Subject: Refrigerated orbital incubator shaker for the bench

We equip microbiology teaching and contract laboratories. Our customers grow cultures in 2-litre conical flasks and want one benchtop refrigerated orbital incubator shaker instead of a shaker standing in a cold room. We expect to sell 400 a year.

It must hold six flasks, each 155 mm across at the widest and 271 mm high with its cap, usually half full. Heavier work brings the load to 20 kg. Existing protocols need a circular motion 19 mm in diameter, everywhere on the platform, at up to 450 rpm. The machine must not walk along the bench. Temperature runs from 10 °C below the room to 50 °C, in rooms at 20 to 25 °C.

The place on the bench is 700 mm wide and 1,050 mm deep, including any drain hose. Shut, the machine must stay below a sill at 620 mm. Open, it must fit under a shelf at 1,050 mm. It should weigh no more than 100 kg empty.

Staff must see the flasks while it runs. It should open with one hand, at 30 N or less, and stay open. Opening it must cut the drive even if the controller has failed.

A litre of spilled culture must not reach the machinery. The platform must come out for washing without tools, and everything around the flasks is wiped with 70% ethanol. Condensate must drain out by itself.

Supply is 120 V through a detachable lead with an IEC 60320 C13 connector. The circuit is shared, so stay below 800 W. The machine must comply with IEC 61010-1.

We aim to sell at about $9,000, so factory cost should stay near $3,200, with little money tied up in tooling.

**Design reasoning**

**What 450 rpm does to 20 kg**

At 450 rpm (47.1 rad/s) on a 9.5 mm radius, the acceleration is 0.0095 × 47.1² = 21 m/s². A 20 kg load pulls sideways with 420 N. The moving table adds about 9.5 kg and 200 N, so the drive sees 620 N, turning with the orbit. The load's centre lies about 100 mm above the table's bearings, which gives nearly 50 N m of tipping. These figures size the drive.

**Where the cold machinery goes**

1. *The refrigeration sits behind the chamber.* The compressor on its mounts is 172 mm high. Under the chamber it would lift the floor by about 71 mm and the 555 mm cabinet to 626 mm, above the sill. Beside the chamber, its 126 mm width would bring 572 mm to 698 mm, with no room for clearance or a wall. The depth limit allows a 200 mm bay at the rear.

2. *A folded steel cabinet stands on a heavy base.* The base is a 4.76 mm steel channel, which puts weight low and carries drive and compressor. The panels are 1.9 mm steel, spot-welded. Laser cutting and folding need no dedicated tools, which suits 400 a year and the cost aim.

**Making every point follow the same circle**

3. *Three equal eccentric shafts carry the table.* A single crank with a simple steadying link would give other points a different path. Three shafts of 9.5 mm throw, on a 70 mm radius, keep the table from turning. One is driven and two idle.

4. *Each shaft runs in two 6203 bearings below and one above.* The bearing triangle is 105 mm deep, so tipping puts about 50/0.105 = 480 N along one bearing, plus 100 N of weight. That is small against a 6203's static rating of about 4,750 N. If one shaft took all the side load, its 17 mm journal would see (620 × 44 + 580 × 9.5)/482 = 68 MPa, which is low for 42CrMo4: quenched and tempered it yields at 650 MPa or more, and even a notch factor of 3 at the shoulder gives only 204 MPa.

5. *Both bearing housings are cast iron.* The outer rings see a turning load and must stay tight. In aluminium, 30 °C of warming would open a 40 mm seat by about 0.013 mm relative to the bearing. Using iron above and below also keeps the shaft spacings nearly equal.

6. *A belt reduces a 3,000 rpm motor by about 6 to 1.* A direct 45 W motor would need 45/47.1 = 0.96 N m at 450 rpm; this one gives 0.14 N m. The motor plate has slots for belt tension.

7. *The large pulley carries the counterweight.* Its half-disc and three openings give about 176 kg mm, which balances the table plus 9 kg of clamps and half-filled flasks. With 20 kg aboard, 104 kg mm remains, or 230 N at 450 rpm. Bare, it is 190 N the other way.

**Keeping a litre of culture out of the drive**

8. *The drive cover stands above the floor.* Its top is 9.3 mm up, on a foam gasket. The floor around it measures 0.125 m², so it holds 1.16 litres. V-rings seal the three shafts where they pass through.

9. *Four thumbscrews hold the platform.* Their cones take the side load. The platform is 457 mm square and 7.94 mm thick, in aluminium: 4.4 kg, where steel would be nearly 13 kg. M5 threads every 26 mm take the spring clamps.

**A lid that clears flasks, sill and shelf**

10. *A rear-hinged lid includes the upper front and sides.* A front door would make users reach over 271 mm flasks to the back row. This lid opens the chamber from above and leaves about 16 mm to the front flask at the orbit's nearest point. It is 6 mm polycarbonate, as 70% ethanol may craze acrylic: one bent hood and two cemented cheeks. A moulded dome would need a large tool.

11. *Two 50 N gas springs hold it open.* Without them it would need about 27 N to lift and would fall shut. Their stroke stops it at 68°, with the handle 919 mm above the bench. At 90° the handle would reach 1,039 mm and leave 11 mm for fingers below the shelf.

12. *A plunger switch sits close to the hinge.* It is to switch the coil of the motor's relay, so that the controller has no say; that circuit isn't in the model yet. The lip moves 26 times as far as the switch, so two nuts set the switch accurately.

**Air, heat and water**

13. *Chamber fans draw air into a stainless box behind the back wall.* The air passes heater and evaporator and returns through a grille. I estimate the loss at 6 W/K: 180 W at 50 °C in a 20 °C room. A 400 W heater covers that and warm-up. A separate 85 °C cut-out is in series.

14. *Evaporator and condenser share one coil design.* This doubles the quantity of fins, hairpins and bends. A pan below the evaporator drains by gravity through a hose.

**How the pieces are made**

- Cabinet, base, air box, brackets: laser-cut and folded. Holes stay clear of bends.
- Rear cover: turret-punched, because it has thousands of small holes; then folded.
- Drip pan: drawn, for rounded corners without seams.
- Bezel: ABS, vacuum-formed with draft on its sides. An injection tool for a part 572 mm wide would weigh heavily on 400 pieces.
- Housings and large pulley: sand-cast with 2° draft, then machined.
- Shafts and thumbscrews: turned.
- Platform and mounting plate: laser-cut, drilled, tapped or countersunk, anodised.
- Clamps: laser-cut and formed from spring steel.
- Refrigerant lines: bent copper, brazed.
- Gasket and insulation: die-cut foam.
- Bought: compressor, drier, fans, heater, cut-out, motor, belt, bearings, gas springs, hinge, C14 inlet, feet and fasteners.

**Order of assembly**

1. Fit studs, feet, compressor, fan shroud and condenser to the base.
2. Add the motor and the assembled lower drive; slip on the belt and tension it.
3. Weld the cabinet. Fit chamber fans, evaporator, air box, service panel and electronics.
4. Lower the cabinet over the base and screw its sides to it, with shims between.
5. Braze suction line and capillary, wrap the cold lines, evacuate and charge.
6. Fit the bezel and gas springs, then gasket, drive cover and V-rings.
7. Add upper housing, mounting plate, platform and clamps.
8. Fit seals and lid, then hose and rear cover. Test earth continuity and the lid switch.

**Check against the brief**

- Six flasks: met; they clear the lid by about 16 mm, and the clamps' flared tips clear it by about 9 mm; the widest part of the fingers clears the gas springs by about 6 mm.
- 20 kg: the journals carry it by the calculation above; bearing life and platform to be tested.
- 19 mm orbit: met, 2 × 9.5 mm at every point.
- 450 rpm: met by ratio, about 500 rpm at 3,000 motor rpm; loaded running to be tested.
- Not walking: to be tested. The feet need a friction coefficient of about 0.22 for the net force alone; what the counterweight's offset adds has to be worked out.
- Temperature range: to be tested.
- Bench place: met, about 615 × 910 mm with the hose, where 700 × 1,050 mm is allowed.
- Height: met, 555 mm shut (limit 620 mm) and 919 mm open (limit 1,050 mm).
- Mass: estimated at 90 kg; to be weighed.
- Visibility: met through the clear lid; fogging in cold running is to be tested.
- Opening: about 20 N by calculation, and it stays open; to be tested.
- Drive cut-off: switch and wires are provided; the relay circuit has to be designed, then tested with the controller failed. A safe stop is **missed**: the table coasts to rest, and a hand could reach the clamps before it does. Before release the drive needs a brake that stops it first, even if the controller has failed, tested with 20 kg at the motor's full speed, about 500 rpm at the table. Its place, torque and stopping time have to be worked out: 8 mm above the motor and 9 mm below its pulley leave no room for one on the motor shaft.
- One-litre spill: the floor holds 1.16 litres when level. Gasket, V-rings and the cover's screw holes, which have no seals of their own, are to be tested.
- Platform out without tools: met, by four thumbscrews.
- Ethanol wiping: to be tested for the lid. Stress left by bending and cementing can craze polycarbonate too, so before release bent and joined samples must pass repeated ethanol wiping.
- Condensate: drains by gravity; to be tested.
- Supply: C14 inlet fitted. Heater, compressor and condenser fan take 556 W; with 90 W allowed for the 24 V supply that makes 646 W, and the machine is rated at 700 W, below the 800 W limit. Met in steady running; the compressor's starting surge is to be tested.
- IEC 61010-1: **missed** as long as the table can coast under an open lid; the rest is to be tested.
- Cost: not costed. Folded sheet, the bent lid, the vacuum-formed bezel and the shared coil serve it. Parts and labour must be priced against $3,200 before release, and so must the tooling: casting patterns, bezel mould, drip-pan die and foam-cutting dies.

The model's drive has no brake yet.

These weak spots remain. The balance is right for one load only, and the counterweight runs below the table and 70 mm in front of its centre, which leaves a rocking couple. This stays open: if the machine walks, the counterweight must change. Lid, sides, roof and front are single skins and lose heat. Reaching the belt means removing platform, mounting plate, upper housing and drive cover. Heater and chamber fans come out only after the board tray.

design.py (build123d, millimetres) builds the pieces and their assembly, and ends with product, the parts list, where each made piece names the folder of its shop programs. Its other words: bodies: what moves as one, the first standing still; joins: how the copies of a body hold; joints: a tree, each at 0 in the pose drawn; after: joints that move first; stops: copies that meet at the end of a range; loops: pins that close a linkage; couples: gears, screws, belts and cables; followers: pushed along until they touch; springs: their two ends; order: each copy with the way it comes from, and how far; show: about six seconds of the product at work; along: threaded on before the wire is fixed; bends: pressed aside as the other moves; in_place: wound, tied or threaded where it sits; carries: the load of its use; yearly: how many are made in a year; spec: the ratings, loads, sizes and flows of such a product; harnesses: wires and cables with their ends, holds and runs, cut to length; fills: oil, gas, sand, potting or vacuum in a vessel, not drawn. Part 1 of 3:

FILE: design.py
"""Benchtop refrigerated orbital incubator shaker. The cabinet's rear face is y = 0; the controls face +y."""
from math import cos, dist, hypot, radians, sin, sqrt, tan

from build123d import *
from build123d.topology import SkipClean


# Sheet gauges; each but the base is bent to an inside radius of one thickness
PANEL_T, THIN_T, BASE_T, BRACKET_T = 1.9, 1.21, 4.76, 3.04
BEND = 2 * PANEL_T

# Cabinet
HALF_W, TOP, SKIRT, FRONT = 275, 546, 38, 715
INSIDE = HALF_W - PANEL_T
RIM = [(265, TOP), (420, 249), (FRONT, 189)]  # the edge that the lid shuts on: tower, knee, front
RIM_W, REAR_FLANGE, LAP = 12, 15, 17
WALL_Y, FLOOR_Z = 200, 132
WALL_BACK = WALL_Y - PANEL_T
BASE_Z, BASE_Y, BASE_RIM, BASE_PLAY = 14, (8, 710), 75, 1
BASE_TOP = BASE_Z + BASE_T
FOOT_X, FOOT_Y, FOOT_RECESS = 240, (76, 745), 11
FEET = [(s * FOOT_X, y) for s in (-1, 1) for y in FOOT_Y]
SIDE_SCREWS = [(30, 64), (694, 64)]
HATCH, HATCH_Y, HATCH_LAP, HATCH_POST, GASKET_W, GASKET_T = (300, 380), 460, 28, 10, 15, 11
HATCH_Z = FLOOR_Z - PANEL_T + HATCH_POST
HATCH_SCREWS = [(s * x, HATCH_Y + s * y) for s in (-1, 1) for x, y in ((159, -186), (159, -62), (159, 62), (159, 186), (0, 199))]
INLET_AT, INLET_BODY, INLET_EARS, INLET_PROUD, ROCKER_U, ROCKER_TILT = (50, 254), (48, 28), 20, 8, -15, 13
ROCKER_Z, ROCKER_W, ROCKER_LEDGES = INLET_PROUD - 2, 10, (4, 2)  # it lands on one ledge when off, on the other when on
STEM_D, STEM_L, CLICK_SEAT, CLICK_SPRING, PLUNGER_R, PLUNGER_L = 5, 13, 2, (2.1, 2.9, 7), 1.5, 6
CONTACT, CONTACT_SLOPE, CONTACT_Z = (6, 12, 0.6), 15, -10.75
INLET_SCREWS = [(INLET_AT[0], INLET_AT[1] + s * INLET_EARS) for s in (-1, 1)]
GROMMET_HOLE, NUT_HOLE, STUD_HOLE, STANDOFF_HOLE = 19, 5.4, 4, 7.1
SIDE_EARTH, BASE_EARTH, BOX_EARTH, COVER_EARTH, TRAY_EARTH = (70, 290), (-205, 35), (-110, 420), (-110, -25), (-40, 430)
WALL_GROMMETS, FRONT_GROMMET = [(236, 60), (205, 530)], (120, 60)

# Rear cover
COVER_HALF, COVER_Z, COVER_DEPTH = 251, (31, 506), 51
COVER_LIP = 9  # closes the gap to the base
PERF_D, PERF_PITCH = 3.9, 7.5
PERF_ROW = PERF_PITCH * sqrt(3) / 2
SIDE_SCREW_X, SIDE_SCREW_Z, TOP_SCREW_X, TOP_SCREW_Z = 267, (47, 264, 481), (-225, -75, 75, 225), 536
COVER_SCREWS = [(x, TOP_SCREW_Z) for x in TOP_SCREW_X] + [(s * SIDE_SCREW_X, z) for s in (-1, 1) for z in SIDE_SCREW_Z]
REAR_FAN, REAR_FAN_OPENING, REAR_FAN_LUG = (100, 141.5), 143, 81
REAR_FAN_SCREWS = [(REAR_FAN[0], REAR_FAN[1] + s * REAR_FAN_LUG) for s in (-1, 1)]
SPARE_HOLES = [(56, 345), (198.5, 345), (202, 70)]
DRAIN_Z, BUSH_HOLE, SPARE_D, GUARD_WIRE = 246, 25.4, 6.35, 1.8
COVER_HOLES = [(REAR_FAN, REAR_FAN_OPENING), ((0, DRAIN_Z), BUSH_HOLE), *[(p, 5) for p in COVER_SCREWS + REAR_FAN_SCREWS], *[(p, SPARE_D) for p in SPARE_HOLES]]
HOSE_D, HOSE_BORE, HOSE_START = 14, 9, 20
HOSE, HOSE_BENDS = [(0, HOSE_START, DRAIN_Z), (0, -86, DRAIN_Z), (-37, -90, 7.1), (-248, -90, 7.1), (-324, 0, 11)], (30, 204, 75)

# Air box behind the chamber's back wall
AIR_Z, AIR_HALF, AIR_HIGH, AIR_BACK = 402, 252, 206, 100
AIR_LOW, AIR_TOP = AIR_Z - AIR_HIGH / 2, AIR_Z + AIR_HIGH / 2
AIR_SCREWS = [(x, AIR_Z + s * 112) for x in (-231, -77, 77, 231) for s in (-1, 1)]
FAN_X, FAN_OPENING, FAN_LUG = 187, 116, 74.25
FAN_SCREWS = [(s * (FAN_X + u), AIR_Z + v) for s in (-1, 1) for u, v in ((0, FAN_LUG), (-FAN_LUG, 0), (0, -FAN_LUG))]
GRILLE_SLOT, GRILLE_PITCH = (208, 23), 30
FOAM_T, END_FOAM_T, FOAM_DEEP = 10, 6, 90
SERVICE_WINDOW, SERVICE_LAP, SERVICE_BACK = [(224, 160), (464, 92)], 16, AIR_BACK - THIN_T  # a cross that passes heater and fans
SERVICE_SCREWS = [(s * x, AIR_Z + k * z) for x, z in ((70, 88), (215, 54)) for s in (-1, 1) for k in (-1, 1)]
PAN, PAN_Y, DRAIN_Y, DRAIN_D = (380, 65, 10), 162.5, 160, 9.525
HEATER_Z, HEATER_HALF, HEATER_Y = 332, 40, 120
HEATER_LOOPS = [(HEATER_HALF, 0), (100, 0), (100, 144), (60, 144), (60, 30), (20, 30), (20, 144)]
CUTOUT_AT, PROBE_AT, AIR_GROMMETS = (-85, 335), (160, 322), [(s * 215, 320) for s in (-1, 1)]

# Finned coils, alike for evaporator and condenser, and the refrigerant lines
FIN_T, FIN_PITCH, FIN_COUNT, FIN_SIZE = 0.15, 2.8, 76, (40, 180)
FIN_HALF = ((FIN_COUNT - 1) * FIN_PITCH + FIN_T) / 2
TUBE_D, LINE_D, TUBE_WALL, TUBE_PITCH, TUBE_END, SOCKET = 7.938, 6.35, 0.75, 30, 120, 8
TUBE_Z = [TUBE_PITCH * (k - 2.5) for k in range(6)]
FIN_HOLE, EXPANDED_D, BEAD_D, COIL_OFF = 8.1, 8.14, 8.8, 38
COIL_SCREWS = [(s * 118, k * 81) for s in (-1, 1) for k in (-1, 1)]
SHROUD_Y, SHROUD_HALF = 5, 130
SHROUD_SCREWS = [(REAR_FAN[0] + s * 90, 33) for s in (-1, 1)]
MOUNTS, MOUNT_H = [(s * 82.5, k * 50.8) for s in (-1, 1) for k in (-1, 1)], 15  # compressor base 165 x 101.6
COMPRESSOR = (FEET[0][0] - MOUNTS[0][0], FEET[0][1] - MOUNTS[0][1])  # its first mount's stud also holds the foot below
MOUNTS_AT = [(COMPRESSOR[0] + x, COMPRESSOR[1] + y) for x, y in MOUNTS]
EVAP_Y, COND_Y, COND_X = WALL_BACK - COIL_OFF, SHROUD_Y + COIL_OFF, REAR_FAN[0] - TUBE_END + SOCKET
SUCTION_X, SUCTION_Y, STUB_Y, SUCTION_Z, DISCHARGE_Z, PROCESS_X = -170, 5, 40, 120, 130, -135
CAPILLARY_D, WRAP_D = 2.2, 24
BRAZE_ROOM = 18  # keeps the foam off the elbows while their ends are brazed; the wraps then close the holes
FEED_X = SUCTION_X + (TUBE_D + CAPILLARY_D) / 2  # the capillary is soldered along the suction line
EVAP_IN, EVAP_OUT, COND_IN, COND_OUT = AIR_Z + TUBE_Z[0], AIR_Z + TUBE_Z[-1], REAR_FAN[1] + TUBE_Z[-1], REAR_FAN[1] + TUBE_Z[0]
DRIER_X, DRIER_D, DRIER_L, DRIER_CLIP_T = -48, 19, 90, 1.5
DRIER_Z, DRIER_SCREW = BASE_TOP + DRIER_CLIP_T + DRIER_D / 2, (DRIER_X + 20, STUB_Y + DRIER_L / 2)
DISCHARGE_X, LOOP_X = COMPRESSOR[0] + 92, 60  # the discharge line's loop takes up the compressor's shaking
AIR_PORTS = [((SUCTION_X, EVAP_OUT), 9, BRAZE_ROOM), ((FEED_X, EVAP_IN), 9, BRAZE_ROOM), (PROBE_AT, 8.7, 13), *[(q, GROMMET_HOLE, 26) for q in AIR_GROMMETS]]  # place, hole in the sheet, hole in its insulation
SERVICE_PORTS = [*[((s * HEATER_HALF, HEATER_Z), 10.5, 30) for s in (-1, 1)], (CUTOUT_AT, NUT_HOLE, 17), (BOX_EARTH, STUD_HOLE, 50), *[(q, 4.5, 18) for q in SERVICE_SCREWS]]
TUBES = {  # corners, outside diameter, wall, bend radius
    "hairpin": ([(-TUBE_END, 0, -15), (TUBE_END + 8, 0, -15), (TUBE_END + 8, 0, 15), (-TUBE_END, 0, 15)], TUBE_D, TUBE_WALL, TUBE_PITCH / 2),
    "return_bend": ([(SOCKET, 0, -15), (-21, 0, -15), (-21, 0, 15), (SOCKET, 0, 15)], LINE_D, TUBE_WALL, TUBE_PITCH / 2),
    "outlet_elbow": ([(SOCKET - TUBE_END, EVAP_Y, EVAP_OUT), (SUCTION_X, EVAP_Y, EVAP_OUT), (SUCTION_X, STUB_Y, EVAP_OUT)], LINE_D, TUBE_WALL, 15),
    "inlet_elbow": ([(SOCKET - TUBE_END, EVAP_Y, EVAP_IN), (FEED_X, EVAP_Y, EVAP_IN), (FEED_X, STUB_Y, EVAP_IN)], LINE_D, 2, 15),
    "suction_line": ([(SUCTION_X, STUB_Y + SOCKET, EVAP_OUT), (SUCTION_X, SUCTION_Y, EVAP_OUT), (SUCTION_X, SUCTION_Y, SUCTION_Z), (SUCTION_X, STUB_Y + SOCKET, SUCTION_Z)], TUBE_D, TUBE_WALL, 20),
    "discharge_line": ([(COND_X, COND_Y, COND_IN), (-40, COND_Y, COND_IN), (-40, COMPRESSOR[1], COND_IN), (LOOP_X, COMPRESSOR[1], COND_IN), (LOOP_X, COMPRESSOR[1], DISCHARGE_Z),
                        (DISCHARGE_X - SOCKET, COMPRESSOR[1], DISCHARGE_Z)], LINE_D, TUBE_WALL, 15),
    "liquid_line": ([(COND_X, COND_Y, COND_OUT), (DRIER_X, COND_Y, COND_OUT), (DRIER_X, 160, COND_OUT), (DRIER_X, 160, DRIER_Z), (DRIER_X, STUB_Y + DRIER_L - SOCKET, DRIER_Z)], LINE_D, TUBE_WALL, (COND_OUT - DRIER_Z) / 2),
    "capillary": ([(FEED_X, STUB_Y + SOCKET, EVAP_IN), (FEED_X, SUCTION_Y, EVAP_IN), (FEED_X, SUCTION_Y, DRIER_Z), (DRIER_X, SUCTION_Y, DRIER_Z), (DRIER_X, STUB_Y + SOCKET, DRIER_Z)], CAPILLARY_D, 0.8, 9),
    "drain_tube": ([(0, DRAIN_Y, AIR_LOW + 2 * THIN_T), (0, DRAIN_Y, DRAIN_Z), (0, -10, DRAIN_Z)], DRAIN_D, 0.9, 25),
}

# Triple eccentric drive
THROW, DRIVE_Y, SHAFT_CIRCLE = 9.5, 458, 70
SHAFTS = [(SHAFT_CIRCLE * cos(radians(a)), SHAFT_CIRCLE * sin(radians(a))) for a in (90, 210, 330)]
POSTS, POST_H = [(s * 125, y) for s in (-1, 1) for y in (-50, 90)], 58
HOUSING_Z, HOUSING_H, DECK, DECK_H, PAD_H, UPPER_RIM, CAST_DRAFT = BASE_TOP + POST_H, 52, (290, 184), 14, 18, 31, 2
GATE_FACE, UPPER_GATE_FACE, UPPER_EYE = DECK[0] / 2 - 2.5, SHAFTS[1][1] - UPPER_RIM + 2.5, 72
BORE, RACE, BEARING_W = 17, 40, 12  # ball bearing 6203
JOURNAL, SEAT_D = BORE - 0.01, RACE - 0.02  # g6 and N7: the load turns with the shaft, so the inner rings slide on and are clamped
SHOULDER, SEAT_HOLE, SEAT_LEAD = 23, 34, 1
RING_D, RING_T, RING_GROOVE = 42.5, 1.75, 1.85  # retaining ring DIN 472 40
LOW_SEAT, SPACER_L = 4, 18  # the lower seat's height above the lower housing's underside, and the length of the spacer between the bearings
HIGH_SEAT = LOW_SEAT + BEARING_W + SPACER_L
LOW_GROOVES = LOW_SEAT + BEARING_W + RING_GROOVE, HIGH_SEAT
COLLAR_D, COLLAR_Z, CRANK_SEAT, UPPER_Z, UPPER_H = 44, (56, 72), 78, 73, 24
TABLE_SCREWS = [tuple(Vector(s * 22, -52).rotate(Axis.Z, a))[:2] for a in (0, 120, 240) for s in (-1, 1)]
PULLEY_D, PULLEY_H, PULLEY_RIM, HUB_D, HUB_H, WASHER_ROOM = 212, 53, 14, 46, 46, (26, 7)
WEIGHT_R, WEIGHT_H, SET_SCREW_Z, FLAT = 102, 30, 30, 7.5  # with the eyes it balances the table and six half-filled flasks
PULLEY_EYE, PULLEY_EYES = 52, [Vector(0, 63).rotate(Axis.Z, a) for a in (-58, 0, 58)]
PULLEY_Z = HOUSING_Z + LOW_SEAT - PULLEY_H
BELT_W, BELT_H, GROOVE_DEPTH, GROOVE_ANGLE, MOTOR_GROOVE_ANGLE = 6, 4, 6.3, 36, 32  # V-belt, section Y; grooves to ISO 4183
MOTOR_Y, MOTOR_Z, MOTOR_PULLEY_D, MOTOR_PULLEY_H, MOTOR_HUB, MOTOR_SET_Z = 308, 58, 38, 24, 24, 19
MOTOR_SCREWS = [(s * 23.57, k * 23.57) for s in (-1, 1) for k in (-1, 1)]  # NEMA 23 face
MOTOR_BOLT_X, MOTOR_SOCKET = 66, (35, 0, 50)

# Platform and its load
MOUNT_PLATE, MOUNT_T, PLATFORM, PLATFORM_T, GRID, GRID_N = (270, 370), 9.53, 457, 7.94, 26, 17
TABLE_Y, MOUNT_Z = DRIVE_Y + THROW, HOUSING_Z + UPPER_Z + UPPER_H
PLATFORM_Z = MOUNT_Z + MOUNT_T
DECK_Z = PLATFORM_Z + PLATFORM_T
THUMBSCREWS, THUMB_D, THUMB_H, THUMB_L, THUMB_CONE = [(s * x, y) for s in (-1, 1) for x, y in ((117, 169), (39, -169))], 15.5, 14, 16, 12
FLASKS = [(i * GRID, TABLE_Y + k * GRID) for i, k in ((0, 6), (0, -1), (-6, 3), (6, 3), (-5, -5), (5, -5))]
FLASK_H, NECK_R, CUSHION_T = 268, 21, 5
CLAMP_T, CLAMP_R, FINGER_W = 0.76, 3.2, 46
FINGER = [(0, 0), (64, 0), (79, 18), (79, 38), (61.8, 90), (70, 102)]
CLAMP_SCREWS = [(GRID, -GRID), (-GRID, -GRID), (0, GRID)]

# Lid
HINGE, LID_SLOPE, LID_OPEN, LID_T = (267, 549), 5.5, 68, 6
LID = Location((0, *HINGE), (-LID_SLOPE, 0, 0))
LEAF_T, LEAF_W, KNUCKLE_R, HINGE_L = 1.5, 32, 3, 500
HINGE_X, LEAF_HOLE, FIXED_HOLE = (-220, -110, 0, 110, 220), 25, 15
LID_ROOF, LID_LIP, LID_R, LID_HOLE, SEAL_T, SQUARE_SEAL, SEAL_GAP = 395, (730, 195.8), 10, 5.5, 5, 8, 3.6
SWITCH_X, SWITCH_Z, STRIKER_Y, STRIKER_L, STRIKER_LOW, STRIKER_TAB = 210, 527, 270.8, 518, 534, 24
SWITCH_D, SWITCH_TRAVEL = 12, 0.8  # set by its two nuts, so that it lets go before the lid's lip is 10 mm up
HANDLE_D, HANDLE_R, HANDLE_RISE, HANDLE_ARC, HANDLE_UP = 22.225, 520, 42, 25, 120
HANDLE_SCREW_X, HANDLE_THREAD, HANDLE_DRILL = (-201, -186, 186, 201), 8.2, 9.7
STRUT_X, STRUT_LOW, STRUT_HIGH, EYE_W, PIVOT_D, PIVOT_BASES = 254, (520, 196), (385, 421), 8, 7.9, (19, 25)
PIVOT_SLEEVE, PIVOT_WASHER, LID_WASHER = (5.3, 10, LID_T), (5.3, 20, 1.5), (4.3, 12, 1)  # they keep the screws from crushing the polycarbonate

# Bezel and controls; u and v run across and up the sloping panel
BEZEL_W, BEZEL_Z, BEZEL_FACE, BEZEL_T, BEZEL_DRAFT = 572, (20, 190), (786, 757), 3, 3
BEZEL_SCREW_Y, BEZEL_TOP_X, BEZEL_LOW_X, BEZEL_SINK = 737, (-222, 0, 222), (-170, 170), 9.4
PANEL_TILT, RECESS, OVAL = 20, 7, (190, 55)
SCOOP = [(-238, 795), (-195, 767), (195, 767), (238, 795)]
BULGE_Y, BULGE_Z, BULGE_HALF, BULGE_R, BULGE_END, BULGE_DRAFT = 754, 100, 72, 640, 34, 7
BROW = Plane((0, 789, 103), x_dir=(-1, 0, 0), z_dir=(0, cos(radians(PANEL_TILT)), sin(radians(PANEL_TILT))))
PANEL = BROW.offset(-RECESS)
PANEL_WINDOW, TAPE_T, PLATE_T, FILM_T = (330, 72, 34), 0.2, 1.52, 0.18
DISPLAY, DISPLAYS = (37.6, 19, 8), [(-130, 12), (-15, -10), (100, 12)]
KEYS, KEY_D, KEY_TRAVEL = [(u + k * 14, v - 20) for u, v in DISPLAYS for k in (-1, 0, 1)], 10, 0.3
BOARD_T, PANEL_BOARD, PANEL_POST = 1.6, (316, 72), 8
PANEL_POSTS = [(-130, -21), (-48, -29), (18, -29), (100, -21), (-80, 29), (60, 29)]
TRAY_X, TRAY_Y, TRAY_LOW = (-70, 245), 60, 352
TRAY_STUDS, RING_LUG = [(-50, 44), (225, 44)], 0.8
MAIN_BOARD, MAIN_POST = (200, 110), 10
MAIN = Plane.XZ.offset(MAIN_POST - PANEL_T - TRAY_Y).shift_origin((75, TRAY_Y + PANEL_T - MAIN_POST, 460))
MAIN_POSTS = [(u, s * 49) for u in (-94, 0, 94) for s in (-1, 1)]

UP = (Align.CENTER, Align.CENTER, Align.MIN)
DOWN = (Align.CENTER, Align.CENTER, Align.MAX)


def at_x(x):
    return Plane.YZ.offset(x)


def at_y(y):
    """Looks toward the rear."""
    return Plane.XZ.offset(-y)


def at_z(z):
    return Plane.XY.offset(z)


def outline(*corners):
    """A face through corners (u, v) or (u, v, radius)."""
    face = Face(Wire.make_polygon([c[:2] for c in corners]))
    for u, v, radius in (c for c in corners if len(c) > 2):
        face = face.fillet_2d(radius, [face.vertices().sort_by_distance((u, v, 0))[0]])
    return face if face.normal_at().Z > 0 else -face


def beside(points, gap):
    """The line that runs gap to the left of points."""
    p = [Vector(q) for q in points]
    left = [(b - a).normalized().rotate(Axis.Z, 90) for a, b in zip(p, p[1:])]
    return [tuple(q + (m + n) * (gap / (1 + m.dot(n))))[:2] for q, m, n in zip(p, left[:1] + left, left + left[-1:])]


def bent(plane, points, width, t=PANEL_T, r=None):
    """Adds sheet that is bent along points, lies to their left, and is width wide about plane."""
    r, p = r or t, [Vector(q) for q in points]
    lefts = [(b - a).cross(c - b).Z > 0 for a, b, c in zip(p, p[1:], p[2:])]
    near, far = ([line[0], *[(*q, r + t * (left == outer)) for q, left in zip(line[1:], lefts)], line[-1]] for line, outer in ((points, True), (beside(points, t), False)))
    extrude(plane.offset(-width / 2) * outline(*near, *far[::-1]), width)


def holes(plane, points, d, depth):
    """Cuts holes that reach depth to both sides of plane."""
    with Locations(*[plane * Pos(*p) for p in points]):
        Cylinder(d / 2, 2 * depth, mode=Mode.SUBTRACT)


def turned(*profile, mode=Mode.ADD):
    """Revolves corners (radius, z) about the z axis."""
    revolve(Plane.XZ * outline(*profile), Axis.Z, mode=mode)


def rod(start, end, d, mode=Mode.ADD):
    way = Vector(end) - Vector(start)
    add(Solid.make_cylinder(d / 2, way.length, Plane(start, z_dir=way)), mode=mode)


def on_lid(y, z):
    return tuple((LID * Pos(0, y, z)).position)[1:]


def along(a, b):
    """The plane across the side-view line a to b at its middle: u is the product's x, v points up from the line."""
    a, b = Vector(0, *a), Vector(0, *b)
    return Plane((a + b) / 2, x_dir=(1, 0, 0), z_dir=a - b)


# ---------------------------------------------------------------- cabinet

def make_base():
    half = INSIDE - BASE_PLAY
    with BuildPart() as p:
        bent(at_y(sum(BASE_Y) / 2), [(-half, BASE_RIM), (-half, BASE_Z), (half, BASE_Z), (half, BASE_RIM)], BASE_Y[1] - BASE_Y[0], BASE_T, 5.5)
        with BuildSketch(at_z(BASE_Z)), Locations(*[(s * FOOT_X, BASE_Y[1]) for s in (-1, 1)]):
            SlotCenterToCenter(2 * (FOOT_Y[1] - BASE_Y[1]), 44, rotation=90)  # ears under the bezel
        extrude(amount=BASE_T)
        floor = at_z(BASE_Z)
        holes(floor, FEET[1:], 6, BASE_T)
        holes(floor, MOUNTS_AT, 6.6, BASE_T)
        holes(floor, [(x, DRIVE_Y + y) for x, y in POSTS], 9, BASE_T)
        holes(floor, [(s * MOTOR_BOLT_X, MOTOR_Y) for s in (-1, 1)], 8.7, BASE_T)
        holes(floor, [BASE_EARTH], STUD_HOLE, BASE_T)
        holes(floor, [*SHROUD_SCREWS, DRIER_SCREW], 4, BASE_T)
        holes(at_x(0), SIDE_SCREWS, 5, HALF_W)
    return p.part


def make_side_panel_right():
    edge = beside(RIM, -BEND)
    tower = Vector(edge[0]) + (Vector(edge[0]) - Vector(edge[1])) * ((TOP - edge[0][1]) / (edge[0][1] - edge[1][1]))
    with BuildPart() as p:
        with BuildSketch(at_x(INSIDE)):
            add(outline((BEND, SKIRT), (edge[2][0], SKIRT), edge[2], edge[1], (tower.X, TOP), (BEND, TOP)))
        extrude(amount=PANEL_T)
        bent(at_z((SKIRT + TOP) / 2), [(HALF_W - REAR_FLANGE, 0), (HALF_W, 0), (HALF_W, LAP)], TOP - SKIRT)
        for a, b in zip(RIM, RIM[1:]):
            bent(along(a, b), [(HALF_W, -2 * BEND), (HALF_W, 0), (HALF_W - RIM_W, 0)], dist(a, b) - 11)
        holes(at_x(HALF_W), SIDE_SCREWS, 5.5, PANEL_T)
        holes(at_y(0), [(SIDE_SCREW_X, z) for z in SIDE_SCREW_Z], NUT_HOLE, PANEL_T)
    return p.part


def make_side_panel_left():
    right = make_side_panel_right()
    with BuildPart() as p:
        add(right.mirror(Plane.YZ))
        with BuildSketch(at_x(-HALF_W)), Locations(INLET_AT):
            Rectangle(INLET_BODY[0] + 0.6, INLET_BODY[1] + 0.6)
        extrude(amount=PANEL_T, mode=Mode.SUBTRACT)
        holes(at_x(-HALF_W), INLET_SCREWS, 4.5, PANEL_T)
        holes(at_x(-HALF_W), [SIDE_EARTH], STUD_HOLE, PANEL_T)
    return p.part


def make_top_panel():
    front = RIM[0][0]
    with BuildPart() as p:
        bent(at_x(0), [(front, TOP - 28), (front, TOP), (0, TOP), (0, TOP - 20)], 2 * (HALF_W - REAR_FLANGE) - 1)
        bent(at_y(front / 2), [(INSIDE, TOP - LAP), (INSIDE, TOP), (-INSIDE, TOP), (-INSIDE, TOP - LAP)], front - 2 * BEND)
        holes(at_y(0), [(x, TOP_SCREW_Z) for x in TOP_SCREW_X], NUT_HOLE, PANEL_T)
        holes(at_z(TOP), [(x, HINGE[0] - FIXED_HOLE) for x in HINGE_X], NUT_HOLE, PANEL_T)
        holes(at_z(TOP), TRAY_STUDS, STUD_HOLE, PANEL_T)
        holes(at_y(front), [(SWITCH_X, SWITCH_Z)], SWITCH_D + 0.4, PANEL_T)
    return p.part


def make_back_wall():
    low, high = BASE_RIM + 5, TOP - LAP - 1
    with BuildPart() as p:
        bent(at_z((low + high) / 2), [(INSIDE, WALL_Y - LAP), (INSIDE, WALL_Y), (-INSIDE, WALL_Y), (-INSIDE, WALL_Y - LAP)], high - low)
        with BuildSketch(at_y(WALL_Y)):
            with Locations((0, BASE_TOP + 2)):
                Rectangle(2 * INSIDE - 24, low, align=(Align.CENTER, Align.MIN))
            with Locations((0, TOP - PANEL_T - 0.3)):
                Rectangle(2 * (INSIDE - BEND), 2 * LAP, align=(Align.CENTER, Align.MAX))
        extrude(amount=PANEL_T)
        with BuildSketch(at_y(WALL_Y)), Locations((0, AIR_Z)):
            with GridLocations(0, GRILLE_PITCH, 1, 6):
                RectangleRounded(*GRILLE_SLOT, 1.5)
            with GridLocations(2 * FAN_X, 0, 2, 1):
                Circle(FAN_OPENING / 2)
        extrude(amount=PANEL_T, mode=Mode.SUBTRACT)
        holes(at_y(WALL_Y), AIR_SCREWS + FAN_SCREWS + [(x, AIR_Z + z) for x, z in COIL_SCREWS], 4.5, PANEL_T)
        holes(at_y(WALL_Y), WALL_GROMMETS, GROMMET_HOLE, PANEL_T)
    return p.part


def bezel_skin(y, side):
    """Height of the bezel's top (side 1) or underside (side 0) at y."""
    return BEZEL_Z[side] + (1 - 2 * side) * (y - FRONT) * tan(radians(BEZEL_DRAFT))


def bezel_seat(side):
    lean = radians(BEZEL_DRAFT)
    return Plane((0, BEZEL_SCREW_Y, bezel_skin(BEZEL_SCREW_Y, side)), x_dir=(1, 0, 0), z_dir=(0, sin(lean), (2 * side - 1) * cos(lean)))


def make_front_wall():
    tip, low, high = BEZEL_SCREW_Y + 7, BASE_RIM + 5, RIM[2][1] - 10
    with BuildPart() as p:
        bent(at_x(0), [(y, bezel_skin(y, 1) - BEZEL_T - 0.02) for y in (tip, FRONT - PANEL_T)] + [(y, bezel_skin(y, 0) + BEZEL_T + 0.02) for y in (FRONT - PANEL_T, tip)], 2 * (INSIDE - BEND))
        bent(at_z((low + high) / 2), [(INSIDE, FRONT - LAP), (INSIDE, FRONT), (-INSIDE, FRONT), (-INSIDE, FRONT - LAP)], high - low)
        with Locations(*[(s * INSIDE, tip) for s in (-1, 1)]):
            Box(36, 36, BEZEL_Z[1], rotation=(0, 0, 45), align=UP, mode=Mode.SUBTRACT)
        for side, places in enumerate((BEZEL_LOW_X, BEZEL_TOP_X)):
            holes(bezel_seat(side), [(x, 0) for x in places], NUT_HOLE, 6)
        holes(at_y(FRONT), [FRONT_GROMMET], GROMMET_HOLE, PANEL_T)
    return p.part


def make_chamber_floor():
    front = FRONT - PANEL_T
    with BuildPart() as p:
        bent(at_x(0), [(front, FLOOR_Z - LAP), (front, FLOOR_Z), (WALL_Y, FLOOR_Z), (WALL_Y, FLOOR_Z - LAP)], 2 * (INSIDE - BEND))
        start, end = WALL_Y + BEND, FRONT - LAP - 1
        bent(at_y((start + end) / 2), [(INSIDE, FLOOR_Z - LAP), (INSIDE, FLOOR_Z), (-INSIDE, FLOOR_Z), (-INSIDE, FLOOR_Z - LAP)], end - start)
        extrude(at_z(FLOOR_Z) * hatch_outline(0), -PANEL_T, mode=Mode.SUBTRACT)
        holes(at_z(FLOOR_Z), HATCH_SCREWS, STANDOFF_HOLE, PANEL_T)
    return p.part


def hatch_outline(lap):
    return Pos(0, HATCH_Y) * outline(*[(s * (HATCH[0] / 2 + lap), k * (HATCH[1] / 2 + lap), 15) for s, k in ((-1, -1), (1, -1), (1, 1), (-1, 1))])


def hatch_sheet(lap, t):
    with BuildPart() as p:
        extrude(hatch_outline(lap), t)
        holes(Plane.XY, HATCH_SCREWS, 4.5, t)
        holes(Plane.XY, [(x, DRIVE_Y + y) for x, y in SHAFTS], COLLAR_D + 5, t)
    return p.part


def make_drive_cover():  # it stands on its gasket above the floor, which catches spills
    return hatch_sheet(HATCH_LAP, THIN_T)


def make_cover_insulation():
    return hatch_sheet(-2, END_FOAM_T)


def make_hatch_gasket():
    with BuildPart() as p:
        extrude(hatch_outline(HATCH_LAP), GASKET_T)
        extrude(hatch_outline(HATCH_LAP - GASKET_W), GASKET_T, mode=Mode.SUBTRACT)
    return p.part


def make_chamber_insulation():
    with BuildPart() as p:
        with Locations((0, (WALL_Y + FRONT - PANEL_T) / 2)):
            Box(2 * (INSIDE - BEND), FRONT - PANEL_T - WALL_Y - 2 * BEND, FOAM_T, align=UP)
        extrude(hatch_outline(0), FOAM_T, mode=Mode.SUBTRACT)
    return p.part


def make_wall_insulation():
    return foam(2 * (INSIDE - BEND), 180, END_FOAM_T)


def make_cover_pan():  # its four walls are left unperforated
    low, high = COVER_Z
    inner, face, bend = COVER_HALF - THIN_T, THIN_T - COVER_DEPTH, 2 * THIN_T
    with BuildPart() as p:
        bent(at_z((low + high) / 2), [(HALF_W, 0), (inner, 0), (inner, face), (-inner, face), (-inner, 0), (-HALF_W, 0)], high - low - 2 * bend, THIN_T)
        bent(at_x(0), [(0, low - COVER_LIP), (0, low + THIN_T), (face, low + THIN_T), (face, high - THIN_T), (0, high - THIN_T), (0, TOP)], 2 * (COVER_HALF - bend), THIN_T)
        with BuildSketch(at_y(0)):
            add(outline((-HALF_W, high + THIN_T), (HALF_W, high + THIN_T), (HALF_W, TOP, 3), (-HALF_W, TOP, 3)))
        extrude(amount=THIN_T)
        with BuildSketch(at_y(0)):
            for s in (-1, 1):
                add(outline((s * inner, low), (s * HALF_W, low), (s * HALF_W, SKIRT), (s * inner, SKIRT)))
        extrude(amount=2 * bend, mode=Mode.SUBTRACT)
        for place, d in COVER_HOLES:
            holes(at_y(0), [place], d, COVER_DEPTH)
        holes(at_z(high), [COVER_EARTH], STUD_HOLE, THIN_T)
    return p.part


def perforations():
    """For the cover's face and each flange: its plane, its ends, and rows of (z, hole centres)."""
    low, high = COVER_Z
    fields = [(THIN_T - COVER_DEPTH, 3 - COVER_HALF, COVER_HALF - 3, low + 3, high - 3), (0, 1 - HALF_W, HALF_W - 1, high + 2, TOP - 1),
              (0, 1 - HALF_W, -COVER_HALF - 2, SKIRT + 1, high - 3), (0, COVER_HALF + 2, HALF_W - 1, SKIRT + 1, high - 3)]
    keep, count = PERF_D / 2 + 0.8, int(HALF_W / PERF_PITCH) + 1
    for y, x0, x1, z0, z1 in fields:
        rows = [(k * PERF_ROW, [(i + k % 2 / 2) * PERF_PITCH for i in range(-count, count)]) for k in range(int(TOP / PERF_ROW) + 1) if z0 < (k - 0.5) * PERF_ROW < z1 - PERF_ROW]
        yield at_y(y), x0, x1, [(z, [x for x in xs if x0 + keep < x < x1 - keep and all(dist((x, z), c) > d / 2 + keep + 0.8 for c, d in COVER_HOLES)]) for z, xs in rows]


def make_rear_cover():
    pan, strips = make_cover_pan(), []
    for plane, x0, x1, rows in perforations():
        with BuildSketch() as field:
            with Locations(((x0 + x1) / 2, (rows[0][0] + rows[-1][0]) / 2)):
                Rectangle(x1 - x0, len(rows) * PERF_ROW)
            for place, d in COVER_HOLES:
                with Locations(place):
                    Circle(d / 2, mode=Mode.SUBTRACT)
        pan -= extrude(plane * field.sketch, THIN_T)
        for z, xs in rows:
            for strip in (field.sketch & Pos(0, z) * Rectangle(2 * HALF_W, PERF_ROW)).faces():
                box = strip.bounding_box()
                wires = [Wire.make_circle(PERF_D / 2, Plane((x, z))) for x in xs if box.min.X < x < box.max.X]
                strips.append(Solid.extrude(Face(strip.outer_wire(), strip.inner_wires() + wires), (0, 0, THIN_T)).move(plane.location))
    with SkipClean():
        return pan.fuse(*strips, glue=True)


# ---------------------------------------------------------------- bezel and controls

def bezel_body(inset, trim=0):
    """The bezel's outside, or with inset its inside: a rounded block, scooped between two corner columns, with an oval dish."""
    low, high = BEZEL_Z
    face = Plane((0, BEZEL_FACE[0], low), x_dir=(1, 0, 0), z_dir=(0, high - low, BEZEL_FACE[0] - BEZEL_FACE[1]))
    less = inset / cos(radians(BULGE_DRAFT))
    with BuildPart() as bulge:
        with BuildSketch(at_y(BULGE_Y)) as lens:
            for s, mode in ((-1, Mode.ADD), (1, Mode.INTERSECT)):
                with Locations((0, BULGE_Z + s * (BULGE_R - BULGE_HALF))):
                    Circle(BULGE_R - less, mode=mode)
            fillet(lens.vertices(), BULGE_END - less)
        extrude(amount=-65)
        draft(bulge.faces().filter_by(GeomType.CYLINDER), at_y(BULGE_Y), -BULGE_DRAFT)
        split(bisect_by=BROW.offset(-inset), keep=Keep.BOTTOM)
        fillet(bulge.faces().filter_by(GeomType.PLANE).sort_by(Axis.Y)[-1].edges(), 6 - 1.1 * inset)
    with BuildPart() as p:
        with BuildSketch(at_y(FRONT - trim)), Locations((0, (low + high) / 2)):
            Rectangle(BEZEL_W - 2 * inset, high - low - 2 * inset)
        extrude(amount=-90)
        draft(p.faces().filter_by(Axis.Y, reverse=True), at_y(FRONT), -BEZEL_DRAFT)
        split(bisect_by=face.offset(-inset), keep=Keep.BOTTOM)
        fillet(p.faces().sort_by(Axis.Y)[-1].edges().sort_by(SortBy.LENGTH)[:2], 36 - inset)
        with BuildSketch():
            add(outline(*[(*q, 30 + inset) if q[1] < 780 else q for q in beside(SCOOP, -inset)]))
        extrude(amount=high, mode=Mode.SUBTRACT)
        fillet([e for e in p.edges(Select.NEW) if e.center().Z > low + 10 and abs(e.center().X) > SCOOP[2][0] + 10], 12 - inset)
        for end, radius in ((-1, 14), (0, 5)):
            fillet([e for e in p.faces().sort_by(Axis.Z)[end].edges() if e.center().Y > FRONT + 1], radius - inset)
        add(bulge.part)
        fillet(p.edges(Select.NEW), 2 + inset)
        with BuildSketch(PANEL.offset(-TAPE_T - inset)):
            Ellipse(OVAL[0] + 1 + 0.1 * inset, OVAL[1] + 1 + 0.5 * inset)
        with BuildSketch(BROW.offset(1 - inset)):
            Ellipse(OVAL[0] + 38 + 0.1 * inset, OVAL[1] + 7 + 0.5 * inset)
        loft(ruled=True, mode=Mode.SUBTRACT)
        fillet(p.edges(Select.NEW), 5 - 1.2 * inset)
    return p.part


def make_bezel():
    outside, inside = bezel_body(0), bezel_body(BEZEL_T)
    with BuildPart() as p:
        add(outside)
        add(inside, mode=Mode.SUBTRACT)
        with BuildSketch(at_y(PANEL.origin.Y)), Locations((0, PANEL.origin.Z)):
            RectangleRounded(*PANEL_WINDOW)
        extrude(amount=20, both=True, mode=Mode.SUBTRACT)
        for side, places in enumerate((BEZEL_LOW_X, BEZEL_TOP_X)):
            with Locations(*[bezel_seat(side) * Pos(x, 0) for x in places]):
                CounterSinkHole(2.25, BEZEL_SINK / 2, 2 * BEZEL_T, 90)
    return p.part


def make_panel_plate():
    with BuildPart() as p:
        with BuildSketch():
            Ellipse(*OVAL)
            with Locations(*DISPLAYS):
                RectangleRounded(DISPLAY[0] + 1.2, DISPLAY[1] + 1.2, 1, mode=Mode.SUBTRACT)
        extrude(amount=PLATE_T)
        holes(Plane.XY, KEYS, KEY_D + 1, PLATE_T)
        holes(Plane.XY, PANEL_POSTS, 4.2, PLATE_T)
    return p.part


def make_panel_film():
    """An unbroken membrane: the keys are pressed and the displays are read through it."""
    with BuildPart() as p:
        with BuildSketch():
            Ellipse(*OVAL)
        extrude(amount=FILM_T)
    return p.part


def bare_board(size, posts):
    with BuildPart() as p:
        with BuildSketch():
            Rectangle(*size)
        extrude(amount=BOARD_T)
        holes(Plane.XY, posts, 3.2, BOARD_T)
    return p.part


def make_panel_board():
    return bare_board(PANEL_BOARD, PANEL_POSTS)


def make_main_board():
    return bare_board(MAIN_BOARD, MAIN_POSTS)


def make_board_tray():
    roof = TOP - PANEL_T
    with BuildPart() as p:
        bent(at_x(sum(TRAY_X) / 2), [(TRAY_Y + PANEL_T, TRAY_LOW), (TRAY_Y + PANEL_T, roof), (TRAY_Y - 26, roof)], TRAY_X[1] - TRAY_X[0])
        holes(at_z(roof), TRAY_STUDS, 4.5, PANEL_T)
        holes(MAIN, MAIN_POSTS, 4.2, MAIN_POST)
        holes(at_y(TRAY_Y), [TRAY_EARTH], STUD_HOLE, PANEL_T)
    return p.part


# ---------------------------------------------------------------- lid

HOOD = [on_lid(5, LID_T + LEAF_T - KNUCKLE_R), on_lid(LID_ROOF, LID_T + LEAF_T - KNUCKLE_R), LID_LIP]
LID_FRONT = Plane((0, *LID_LIP), x_dir=(-1, 0, 0), z_dir=(0, HOOD[1][1] - LID_LIP[1], LID_LIP[0] - HOOD[1][0]))


def make_lid_hood():
    with BuildPart() as p:
        bent(at_x(0), HOOD[::-1], 2 * HALF_W, LID_T, LID_R)
        holes(Plane(LID), [(x, LEAF_HOLE) for x in HINGE_X], LID_HOLE, 2 * LID_T)
        holes(LID_FRONT, [(x, HANDLE_UP) for x in HANDLE_SCREW_X], LID_HOLE, 2 * LID_T)
    return p.part


def make_lid_cheek():
    heel, brow, lip = beside(HOOD, -LID_T)
    edge = beside(RIM, SEAL_GAP)
    with BuildPart() as p:
        with BuildSketch(at_x(-LID_T / 2)):
            add(outline(heel, (*brow, LID_R), lip, edge[2], edge[1], (heel[0] + 1, TOP - 7.2)))
        extrude(amount=LID_T)
        holes(at_x(0), [STRUT_HIGH], PIVOT_SLEEVE[1] + 0.3, LID_T)
    return p.part


def handle_bar():
    with BuildPart() as p:
        with BuildLine(Plane.XZ) as bow:
            CenterArc((0, HANDLE_RISE - HANDLE_R), HANDLE_R, 90 - HANDLE_ARC, 2 * HANDLE_ARC)
        with BuildSketch(Plane(bow.line @ 0, x_dir=(0, 1, 0), z_dir=bow.line % 0)):
            Circle(HANDLE_D / 2)
        sweep()
    return p.part


def make_handle():
    bar = handle_bar()
    with BuildPart() as p:
        add(bar)
        split(bisect_by=Plane.XY)
        holes(Plane.XY, [(x, 0) for x in HANDLE_SCREW_X], 4, HANDLE_THREAD)
        holes(Plane.XY, [(x, 0) for x in HANDLE_SCREW_X], 3.3, HANDLE_DRILL)
    return p.part


def make_striker():
    """An angle under the lid's heel: it shuts on the hinge seal, and its tab presses the lid switch."""
    under = -KNUCKLE_R
    with BuildPart() as p:
        corner = (STRIKER_Y, on_lid(0, under)[1] - (STRIKER_Y - on_lid(0, under)[0]) * tan(radians(LID_SLOPE)))
        bent(at_x(0), [on_lid(LEAF_W, under), corner, (STRIKER_Y, SWITCH_Z - 9)], STRIKER_L)
        with BuildSketch(at_y(STRIKER_Y)):
            Rectangle(STRIKER_L, 2 * STRIKER_LOW)
            with Locations((SWITCH_X, SWITCH_Z)):
                Rectangle(STRIKER_TAB, STRIKER_TAB, mode=Mode.SUBTRACT)
        extrude(amount=-PANEL_T, mode=Mode.SUBTRACT)
        holes(Plane(LID), [(x, LEAF_HOLE) for x in HINGE_X], 4.5, 2 * LID_T)
    return p.part


def pivot(reach, base, tapped):
    """A gas spring's pivot: z = 0 is the wall, and the eye's middle lies reach from it."""
    seat, r = reach - EYE_W / 2 - 0.2, PIVOT_D / 2
    groove = seat + EYE_W + 0.4
    with BuildPart() as p:
        turned((0, 0), (base / 2, 0), (base / 2, seat), (r, seat), (r, groove), (3, groove), (3, groove + 0.75), (r, groove + 0.75), (r, groove + 2), (r - 0.5, groove + 2.5), (0, groove + 2.5))  # groove for DIN 6799 6
        if tapped:
            holes(Plane.XY, [(0, 0)], 5, 8)
            holes(Plane.XY, [(0, 0)], 4.2, 10)
    return p.part


def make_lid_pivot():
    return pivot(HALF_W - LID_T - STRUT_X, PIVOT_BASES[0], True)


def make_cabinet_pivot():
    return pivot(INSIDE - STRUT_X, PIVOT_BASES[1], False)


def foam(length, width, t):
    with BuildPart() as p:
        Box(length, width, t, align=UP)
    return p.part


def make_tower_seal():
    return foam(RIM_W - 1, dist(*RIM[:2]) - 8, SEAL_T)


def make_sill_seal():
    return foam(RIM_W - 1, dist(*RIM[1:]) - 5, SEAL_T)


def make_hinge_seal():
    return foam(STRIKER_L, SQUARE_SEAL, SQUARE_SEAL)


def make_lip_seal():
    return foam(2 * (HALF_W - LID_T), SQUARE_SEAL, SQUARE_SEAL)


# ---------------------------------------------------------------- air box and cooling circuit

def make_air_box():
    window = service_outline(0)
    with BuildPart() as p:
        bent(at_x(0), [(WALL_BACK - THIN_T, AIR_TOP + 19), (WALL_BACK - THIN_T, AIR_TOP), (AIR_BACK, AIR_TOP), (AIR_BACK, AIR_LOW), (WALL_BACK - THIN_T, AIR_LOW), (WALL_BACK - THIN_T, AIR_LOW - 19)], 2 * AIR_HALF - 4 * THIN_T, THIN_T)
        bent(at_z(AIR_Z), [(-AIR_HALF, WALL_BACK - 0.3), (-AIR_HALF, AIR_BACK), (AIR_HALF, AIR_BACK), (AIR_HALF, WALL_BACK - 0.3)], AIR_HIGH - 4 * THIN_T, THIN_T)
        with BuildSketch(at_y(WALL_BACK)), Locations(WALL_GROMMETS[1]):
            Circle(15)
        extrude(amount=THIN_T, mode=Mode.SUBTRACT)
        holes(at_y(WALL_BACK), AIR_SCREWS, NUT_HOLE, THIN_T)
        holes(at_z(AIR_LOW), [(0, DRAIN_Y)], DRAIN_D + 0.2, THIN_T)
        extrude(at_y(AIR_BACK) * window, -THIN_T, mode=Mode.SUBTRACT)
        holes(at_y(AIR_BACK), SERVICE_SCREWS, NUT_HOLE, THIN_T)
        for place, d, _ in AIR_PORTS:
            holes(at_y(AIR_BACK), [place], d, THIN_T)
    return p.part


def service_outline(lap):
    with BuildSketch() as cross, Locations((0, AIR_Z)):
        for wide, high in SERVICE_WINDOW:
            RectangleRounded(wide + 2 * lap, high + 2 * lap, 5)
    return cross.sketch


def make_service_panel():
    """It carries the heater, and swings out from between the refrigerant lines."""
    cross = service_outline(SERVICE_LAP)
    with BuildPart() as p:
        extrude(at_y(AIR_BACK) * cross, THIN_T)
        for place, d, _ in SERVICE_PORTS:
            holes(at_y(AIR_BACK), [place], d, THIN_T)
    return p.part


def make_service_insulation():
    cross = service_outline(SERVICE_LAP)
    with BuildPart() as p:
        extrude(at_y(SERVICE_BACK) * cross, FOAM_T)
        for place, _, d in SERVICE_PORTS:
            holes(at_y(SERVICE_BACK), [place], d, FOAM_T)
    return p.part


def pan_body(inset, high=PAN[2]):
    with BuildPart() as p:
        with BuildSketch(at_z(inset)):
            RectangleRounded(PAN[0] - 2 * inset, PAN[1] - 2 * inset, 14 - inset)
        extrude(amount=high - inset)
        fillet(p.faces().sort_by(Axis.Z)[0].edges(), 6 - inset)
    return p.part


def make_drip_pan():
    outside, inside = pan_body(0), pan_body(THIN_T)
    with BuildPart() as p:
        add(outside)
        add(inside, mode=Mode.SUBTRACT)
        holes(Plane.XY, [(0, DRAIN_Y - PAN_Y)], DRAIN_D + 0.2, THIN_T)
    return p.part


def make_rear_insulation():
    cross = service_outline(SERVICE_LAP)
    with BuildPart() as p:
        with BuildSketch(at_y(AIR_BACK)), Locations((0, AIR_Z)):
            Rectangle(2 * (AIR_HALF + END_FOAM_T), AIR_HIGH + 2 * FOAM_T)
        extrude(amount=FOAM_T)
        extrude(at_y(AIR_BACK) * cross, FOAM_T, mode=Mode.SUBTRACT)
        for place, _, d in AIR_PORTS:
            holes(at_y(AIR_BACK), [place], d, FOAM_T)
    return p.part


def make_roof_insulation():
    return foam(2 * (AIR_HALF + END_FOAM_T), FOAM_DEEP, FOAM_T)


def make_floor_insulation():
    with BuildPart() as p:
        Box(2 * (AIR_HALF + END_FOAM_T), FOAM_DEEP, FOAM_T, align=UP)
        with BuildSketch(), Locations((0, FOAM_DEEP / 2)):
            SlotCenterToCenter(2 * (AIR_BACK + FOAM_DEEP - DRAIN_Y), 14, rotation=90)
        extrude(amount=FOAM_T, mode=Mode.SUBTRACT)
    return p.part


def make_end_insulation():
    return foam(AIR_HIGH - 1, FOAM_DEEP, END_FOAM_T)

def make_fin_pack():
    with BuildPart() as p:
        with Locations(*[(0, 0, k * FIN_PITCH) for k in range(FIN_COUNT)]):
            Box(*FIN_SIZE, FIN_T, align=UP)
        with Locations(*[(0, z) for z in TUBE_Z]):
            Cylinder(FIN_HOLE / 2 + FIN_T, 2 * FIN_HALF, align=UP)
            Cylinder(FIN_HOLE / 2, 2 * FIN_HALF, align=UP, mode=Mode.SUBTRACT)
    return p.part


def make_coil_end_plate():
    with BuildPart() as p:
        bent(at_z(0), [(FIN_HALF + 20, 0), (FIN_HALF, 0), (FIN_HALF, -COIL_OFF - FIN_SIZE[0] / 2)], FIN_SIZE[1])
        with Locations((FIN_HALF, 0, 0)):
            Box(50, 14, FIN_SIZE[1] - 36, mode=Mode.SUBTRACT)  # clears the fan's lug
        holes(at_x(FIN_HALF), [(-COIL_OFF, z) for z in TUBE_Z], FIN_HOLE, PANEL_T)
        holes(at_y(0), COIL_SCREWS[2:], NUT_HOLE, PANEL_T)
    return p.part


def make_fan_shroud():
    with BuildPart() as p:
        bent(at_x(REAR_FAN[0]), [(SHROUD_Y - PANEL_T, REAR_FAN[1] + 92), (SHROUD_Y - PANEL_T, BASE_TOP), (45, BASE_TOP)], 2 * SHROUD_HALF)
        holes(at_y(SHROUD_Y), [REAR_FAN], REAR_FAN_OPENING, PANEL_T)
        holes(at_y(SHROUD_Y), [(REAR_FAN[0] + x, REAR_FAN[1] + z) for x, z in COIL_SCREWS], 4.5, PANEL_T)
        holes(at_z(BASE_TOP), SHROUD_SCREWS, 4.5, PANEL_T)
    return p.part


def make_shroud_seal():
    return foam(2 * FIN_HALF, COIL_OFF - FIN_SIZE[0] / 2, FOAM_T)


def centre_line(corners, radii):
    """The straights and arcs of a bent tube."""
    p = [Vector(c) for c in corners]
    legs, last = [], p[0]
    for a, b, c, radius in zip(p, p[1:], p[2:], radii):
        way, onward = (b - a).normalized(), (c - b).normalized()
        setback = radius * tan(radians(way.get_angle(onward) / 2))
        start = b - way * setback
        if (start - last).length > 0.01:
            legs.append(Edge.make_line(last, start))
        last = b + onward * setback
        legs.append(Edge.make_tangent_arc(start, way, last))
    return [*legs, Edge.make_line(last, p[-1])]


def swept(legs, d, bore):
    with BuildPart() as p:
        with BuildSketch(Plane(legs[0] @ 0, z_dir=legs[0] % 0)):
            Circle(d / 2)
            Circle(bore / 2, mode=Mode.SUBTRACT)
        sweep(path=Wire(legs))
    return p.part


def tube_legs(name):
    corners, _, _, radius = TUBES[name]
    return centre_line(corners, [radius] * len(corners))


def tube(name):
    _, d, wall, _ = TUBES[name]
    return swept(tube_legs(name), d, d - 2 * wall)


def make_hairpin():
    """It slides in at its stock size, and is then expanded into the fins, with a bead outside each end plate."""
    blank, plate = tube("hairpin"), FIN_HALF + PANEL_T
    outside = [(d / 2, s * (plate + u)) for s in (-1, 1) for u, d in ((0, EXPANDED_D), (2, BEAD_D), (4.5, TUBE_D))[::s]]
    inside = [(sqrt(r ** 2 - TUBE_WALL * (TUBE_D - TUBE_WALL)), z) for r, z in outside]
    swell, bore = (round_part((0, line[0][1]), *line, (0, line[-1][1])) for line in (outside, inside))
    with BuildPart() as p:
        add(blank)
        with Locations(at_x(0)), GridLocations(0, TUBE_PITCH, 1, 2):
            add(swell)
            add(bore, mode=Mode.SUBTRACT)
    return p.part


def make_return_bend():
    return tube("return_bend")


def make_outlet_elbow():
    return tube("outlet_elbow")


def make_inlet_elbow():
    return tube("inlet_elbow")


def make_suction_line():
    return tube("suction_line")


def make_discharge_line():
    return tube("discharge_line")


def make_liquid_line():
    return tube("liquid_line")


def make_capillary():
    return tube("capillary")


def make_drain_tube():
    return tube("drain_tube")


# ---------------------------------------------------------------- drive

def ring(bore, d, length):
    with BuildPart() as p:
        Cylinder(d / 2, length, align=UP)
        Hole(bore / 2)
    return p.part


def housing_casting(stock=0):
    """The lower housing before boring; stock lies on the faces that are milled."""
    slope = tan(radians(CAST_DRAFT))
    with BuildPart() as p:
        with BuildSketch(at_z(-stock)), Locations((0, (POSTS[0][1] + POSTS[1][1]) / 2)):
            RectangleRounded(DECK[0] + 2 * stock * slope, DECK[1] + 2 * stock * slope, 20 + stock * slope)
        extrude(amount=DECK_H + stock, taper=CAST_DRAFT)
        for places, radius, top in ((SHAFTS, 31, HOUSING_H), (POSTS, 13, PAD_H)):
            with Locations(*[(x, y, DECK_H) for x, y in places]):
                Cone(radius, radius - (top + stock - DECK_H) * slope, top + stock - DECK_H, align=UP)
        fillet([e for e in p.edges() if e.is_closed and abs(e.center().Z - DECK_H) < 0.01], 3)
    return p.part


def seats(z, side, depth):
    """Cuts a bearing seat with its lead-in for each shaft, in the top (side 1) or underside (side -1) at z."""
    with Locations(*[Plane((x, y, z), z_dir=(0, 0, side)) for x, y in SHAFTS]):
        CounterSinkHole(SEAT_D / 2, SEAT_D / 2 + SEAT_LEAD, depth, 90)


def make_lower_housing():
    """Each bore runs right through; a bearing is pressed in from either end, up to a circlip."""
    casting = housing_casting()
    with BuildPart() as p:
        add(casting)
        split(bisect_by=at_x(GATE_FACE), keep=Keep.BOTTOM)
        seats(HOUSING_H, 1, HOUSING_H / 2)
        seats(0, -1, HOUSING_H / 2)
        for z in LOW_GROOVES:
            holes(at_z(z - RING_GROOVE / 2), SHAFTS, RING_D, RING_GROOVE / 2)
        holes(Plane.XY, POSTS, 9, HOUSING_H)
    return p.part


def upper_casting(stock=0):
    slope = tan(radians(CAST_DRAFT))
    with BuildPart() as p:
        with BuildSketch(at_z(-stock)):
            Polygon(*SHAFTS, align=None)
            offset(amount=UPPER_RIM + stock * slope)
        extrude(amount=UPPER_H + 2 * stock, taper=CAST_DRAFT)
        with Locations((0, 0, -stock)):
            Cone(UPPER_EYE / 2 - stock * slope, UPPER_EYE / 2 + (UPPER_H + stock) * slope, UPPER_H + 2 * stock, align=UP, mode=Mode.SUBTRACT)
    return p.part


def make_upper_housing():
    """Iron like the lower one, so that seats and shaft spacing hold in the warm chamber."""
    casting, seat = upper_casting(), CRANK_SEAT - UPPER_Z
    with BuildPart() as p:
        add(casting)
        split(bisect_by=at_y(UPPER_GATE_FACE), keep=Keep.BOTTOM)
        holes(Plane.XY, SHAFTS, SEAT_HOLE, UPPER_H)
        seats(0, -1, seat + BEARING_W)
        holes(at_z(seat - RING_GROOVE / 2), SHAFTS, RING_D, RING_GROOVE / 2)
        holes(Plane.XY, TABLE_SCREWS, 6, UPPER_H)
    return p.part


def make_post():
    return ring(9, 25, POST_H)


def make_bearing_spacer():
    return ring(BORE + 0.5, SHOULDER, SPACER_L)


IDLER_END, DRIVE_END = LOW_SEAT + 0.5, LOW_SEAT - PULLEY_H + WASHER_ROOM[1] + 0.5
CRANK_END, END_THREAD, END_DRILL = CRANK_SEAT + BEARING_W - 0.5, 16, 20
FLAT_Z, FLAT_L = LOW_SEAT - PULLEY_H + SET_SCREW_Z, 16
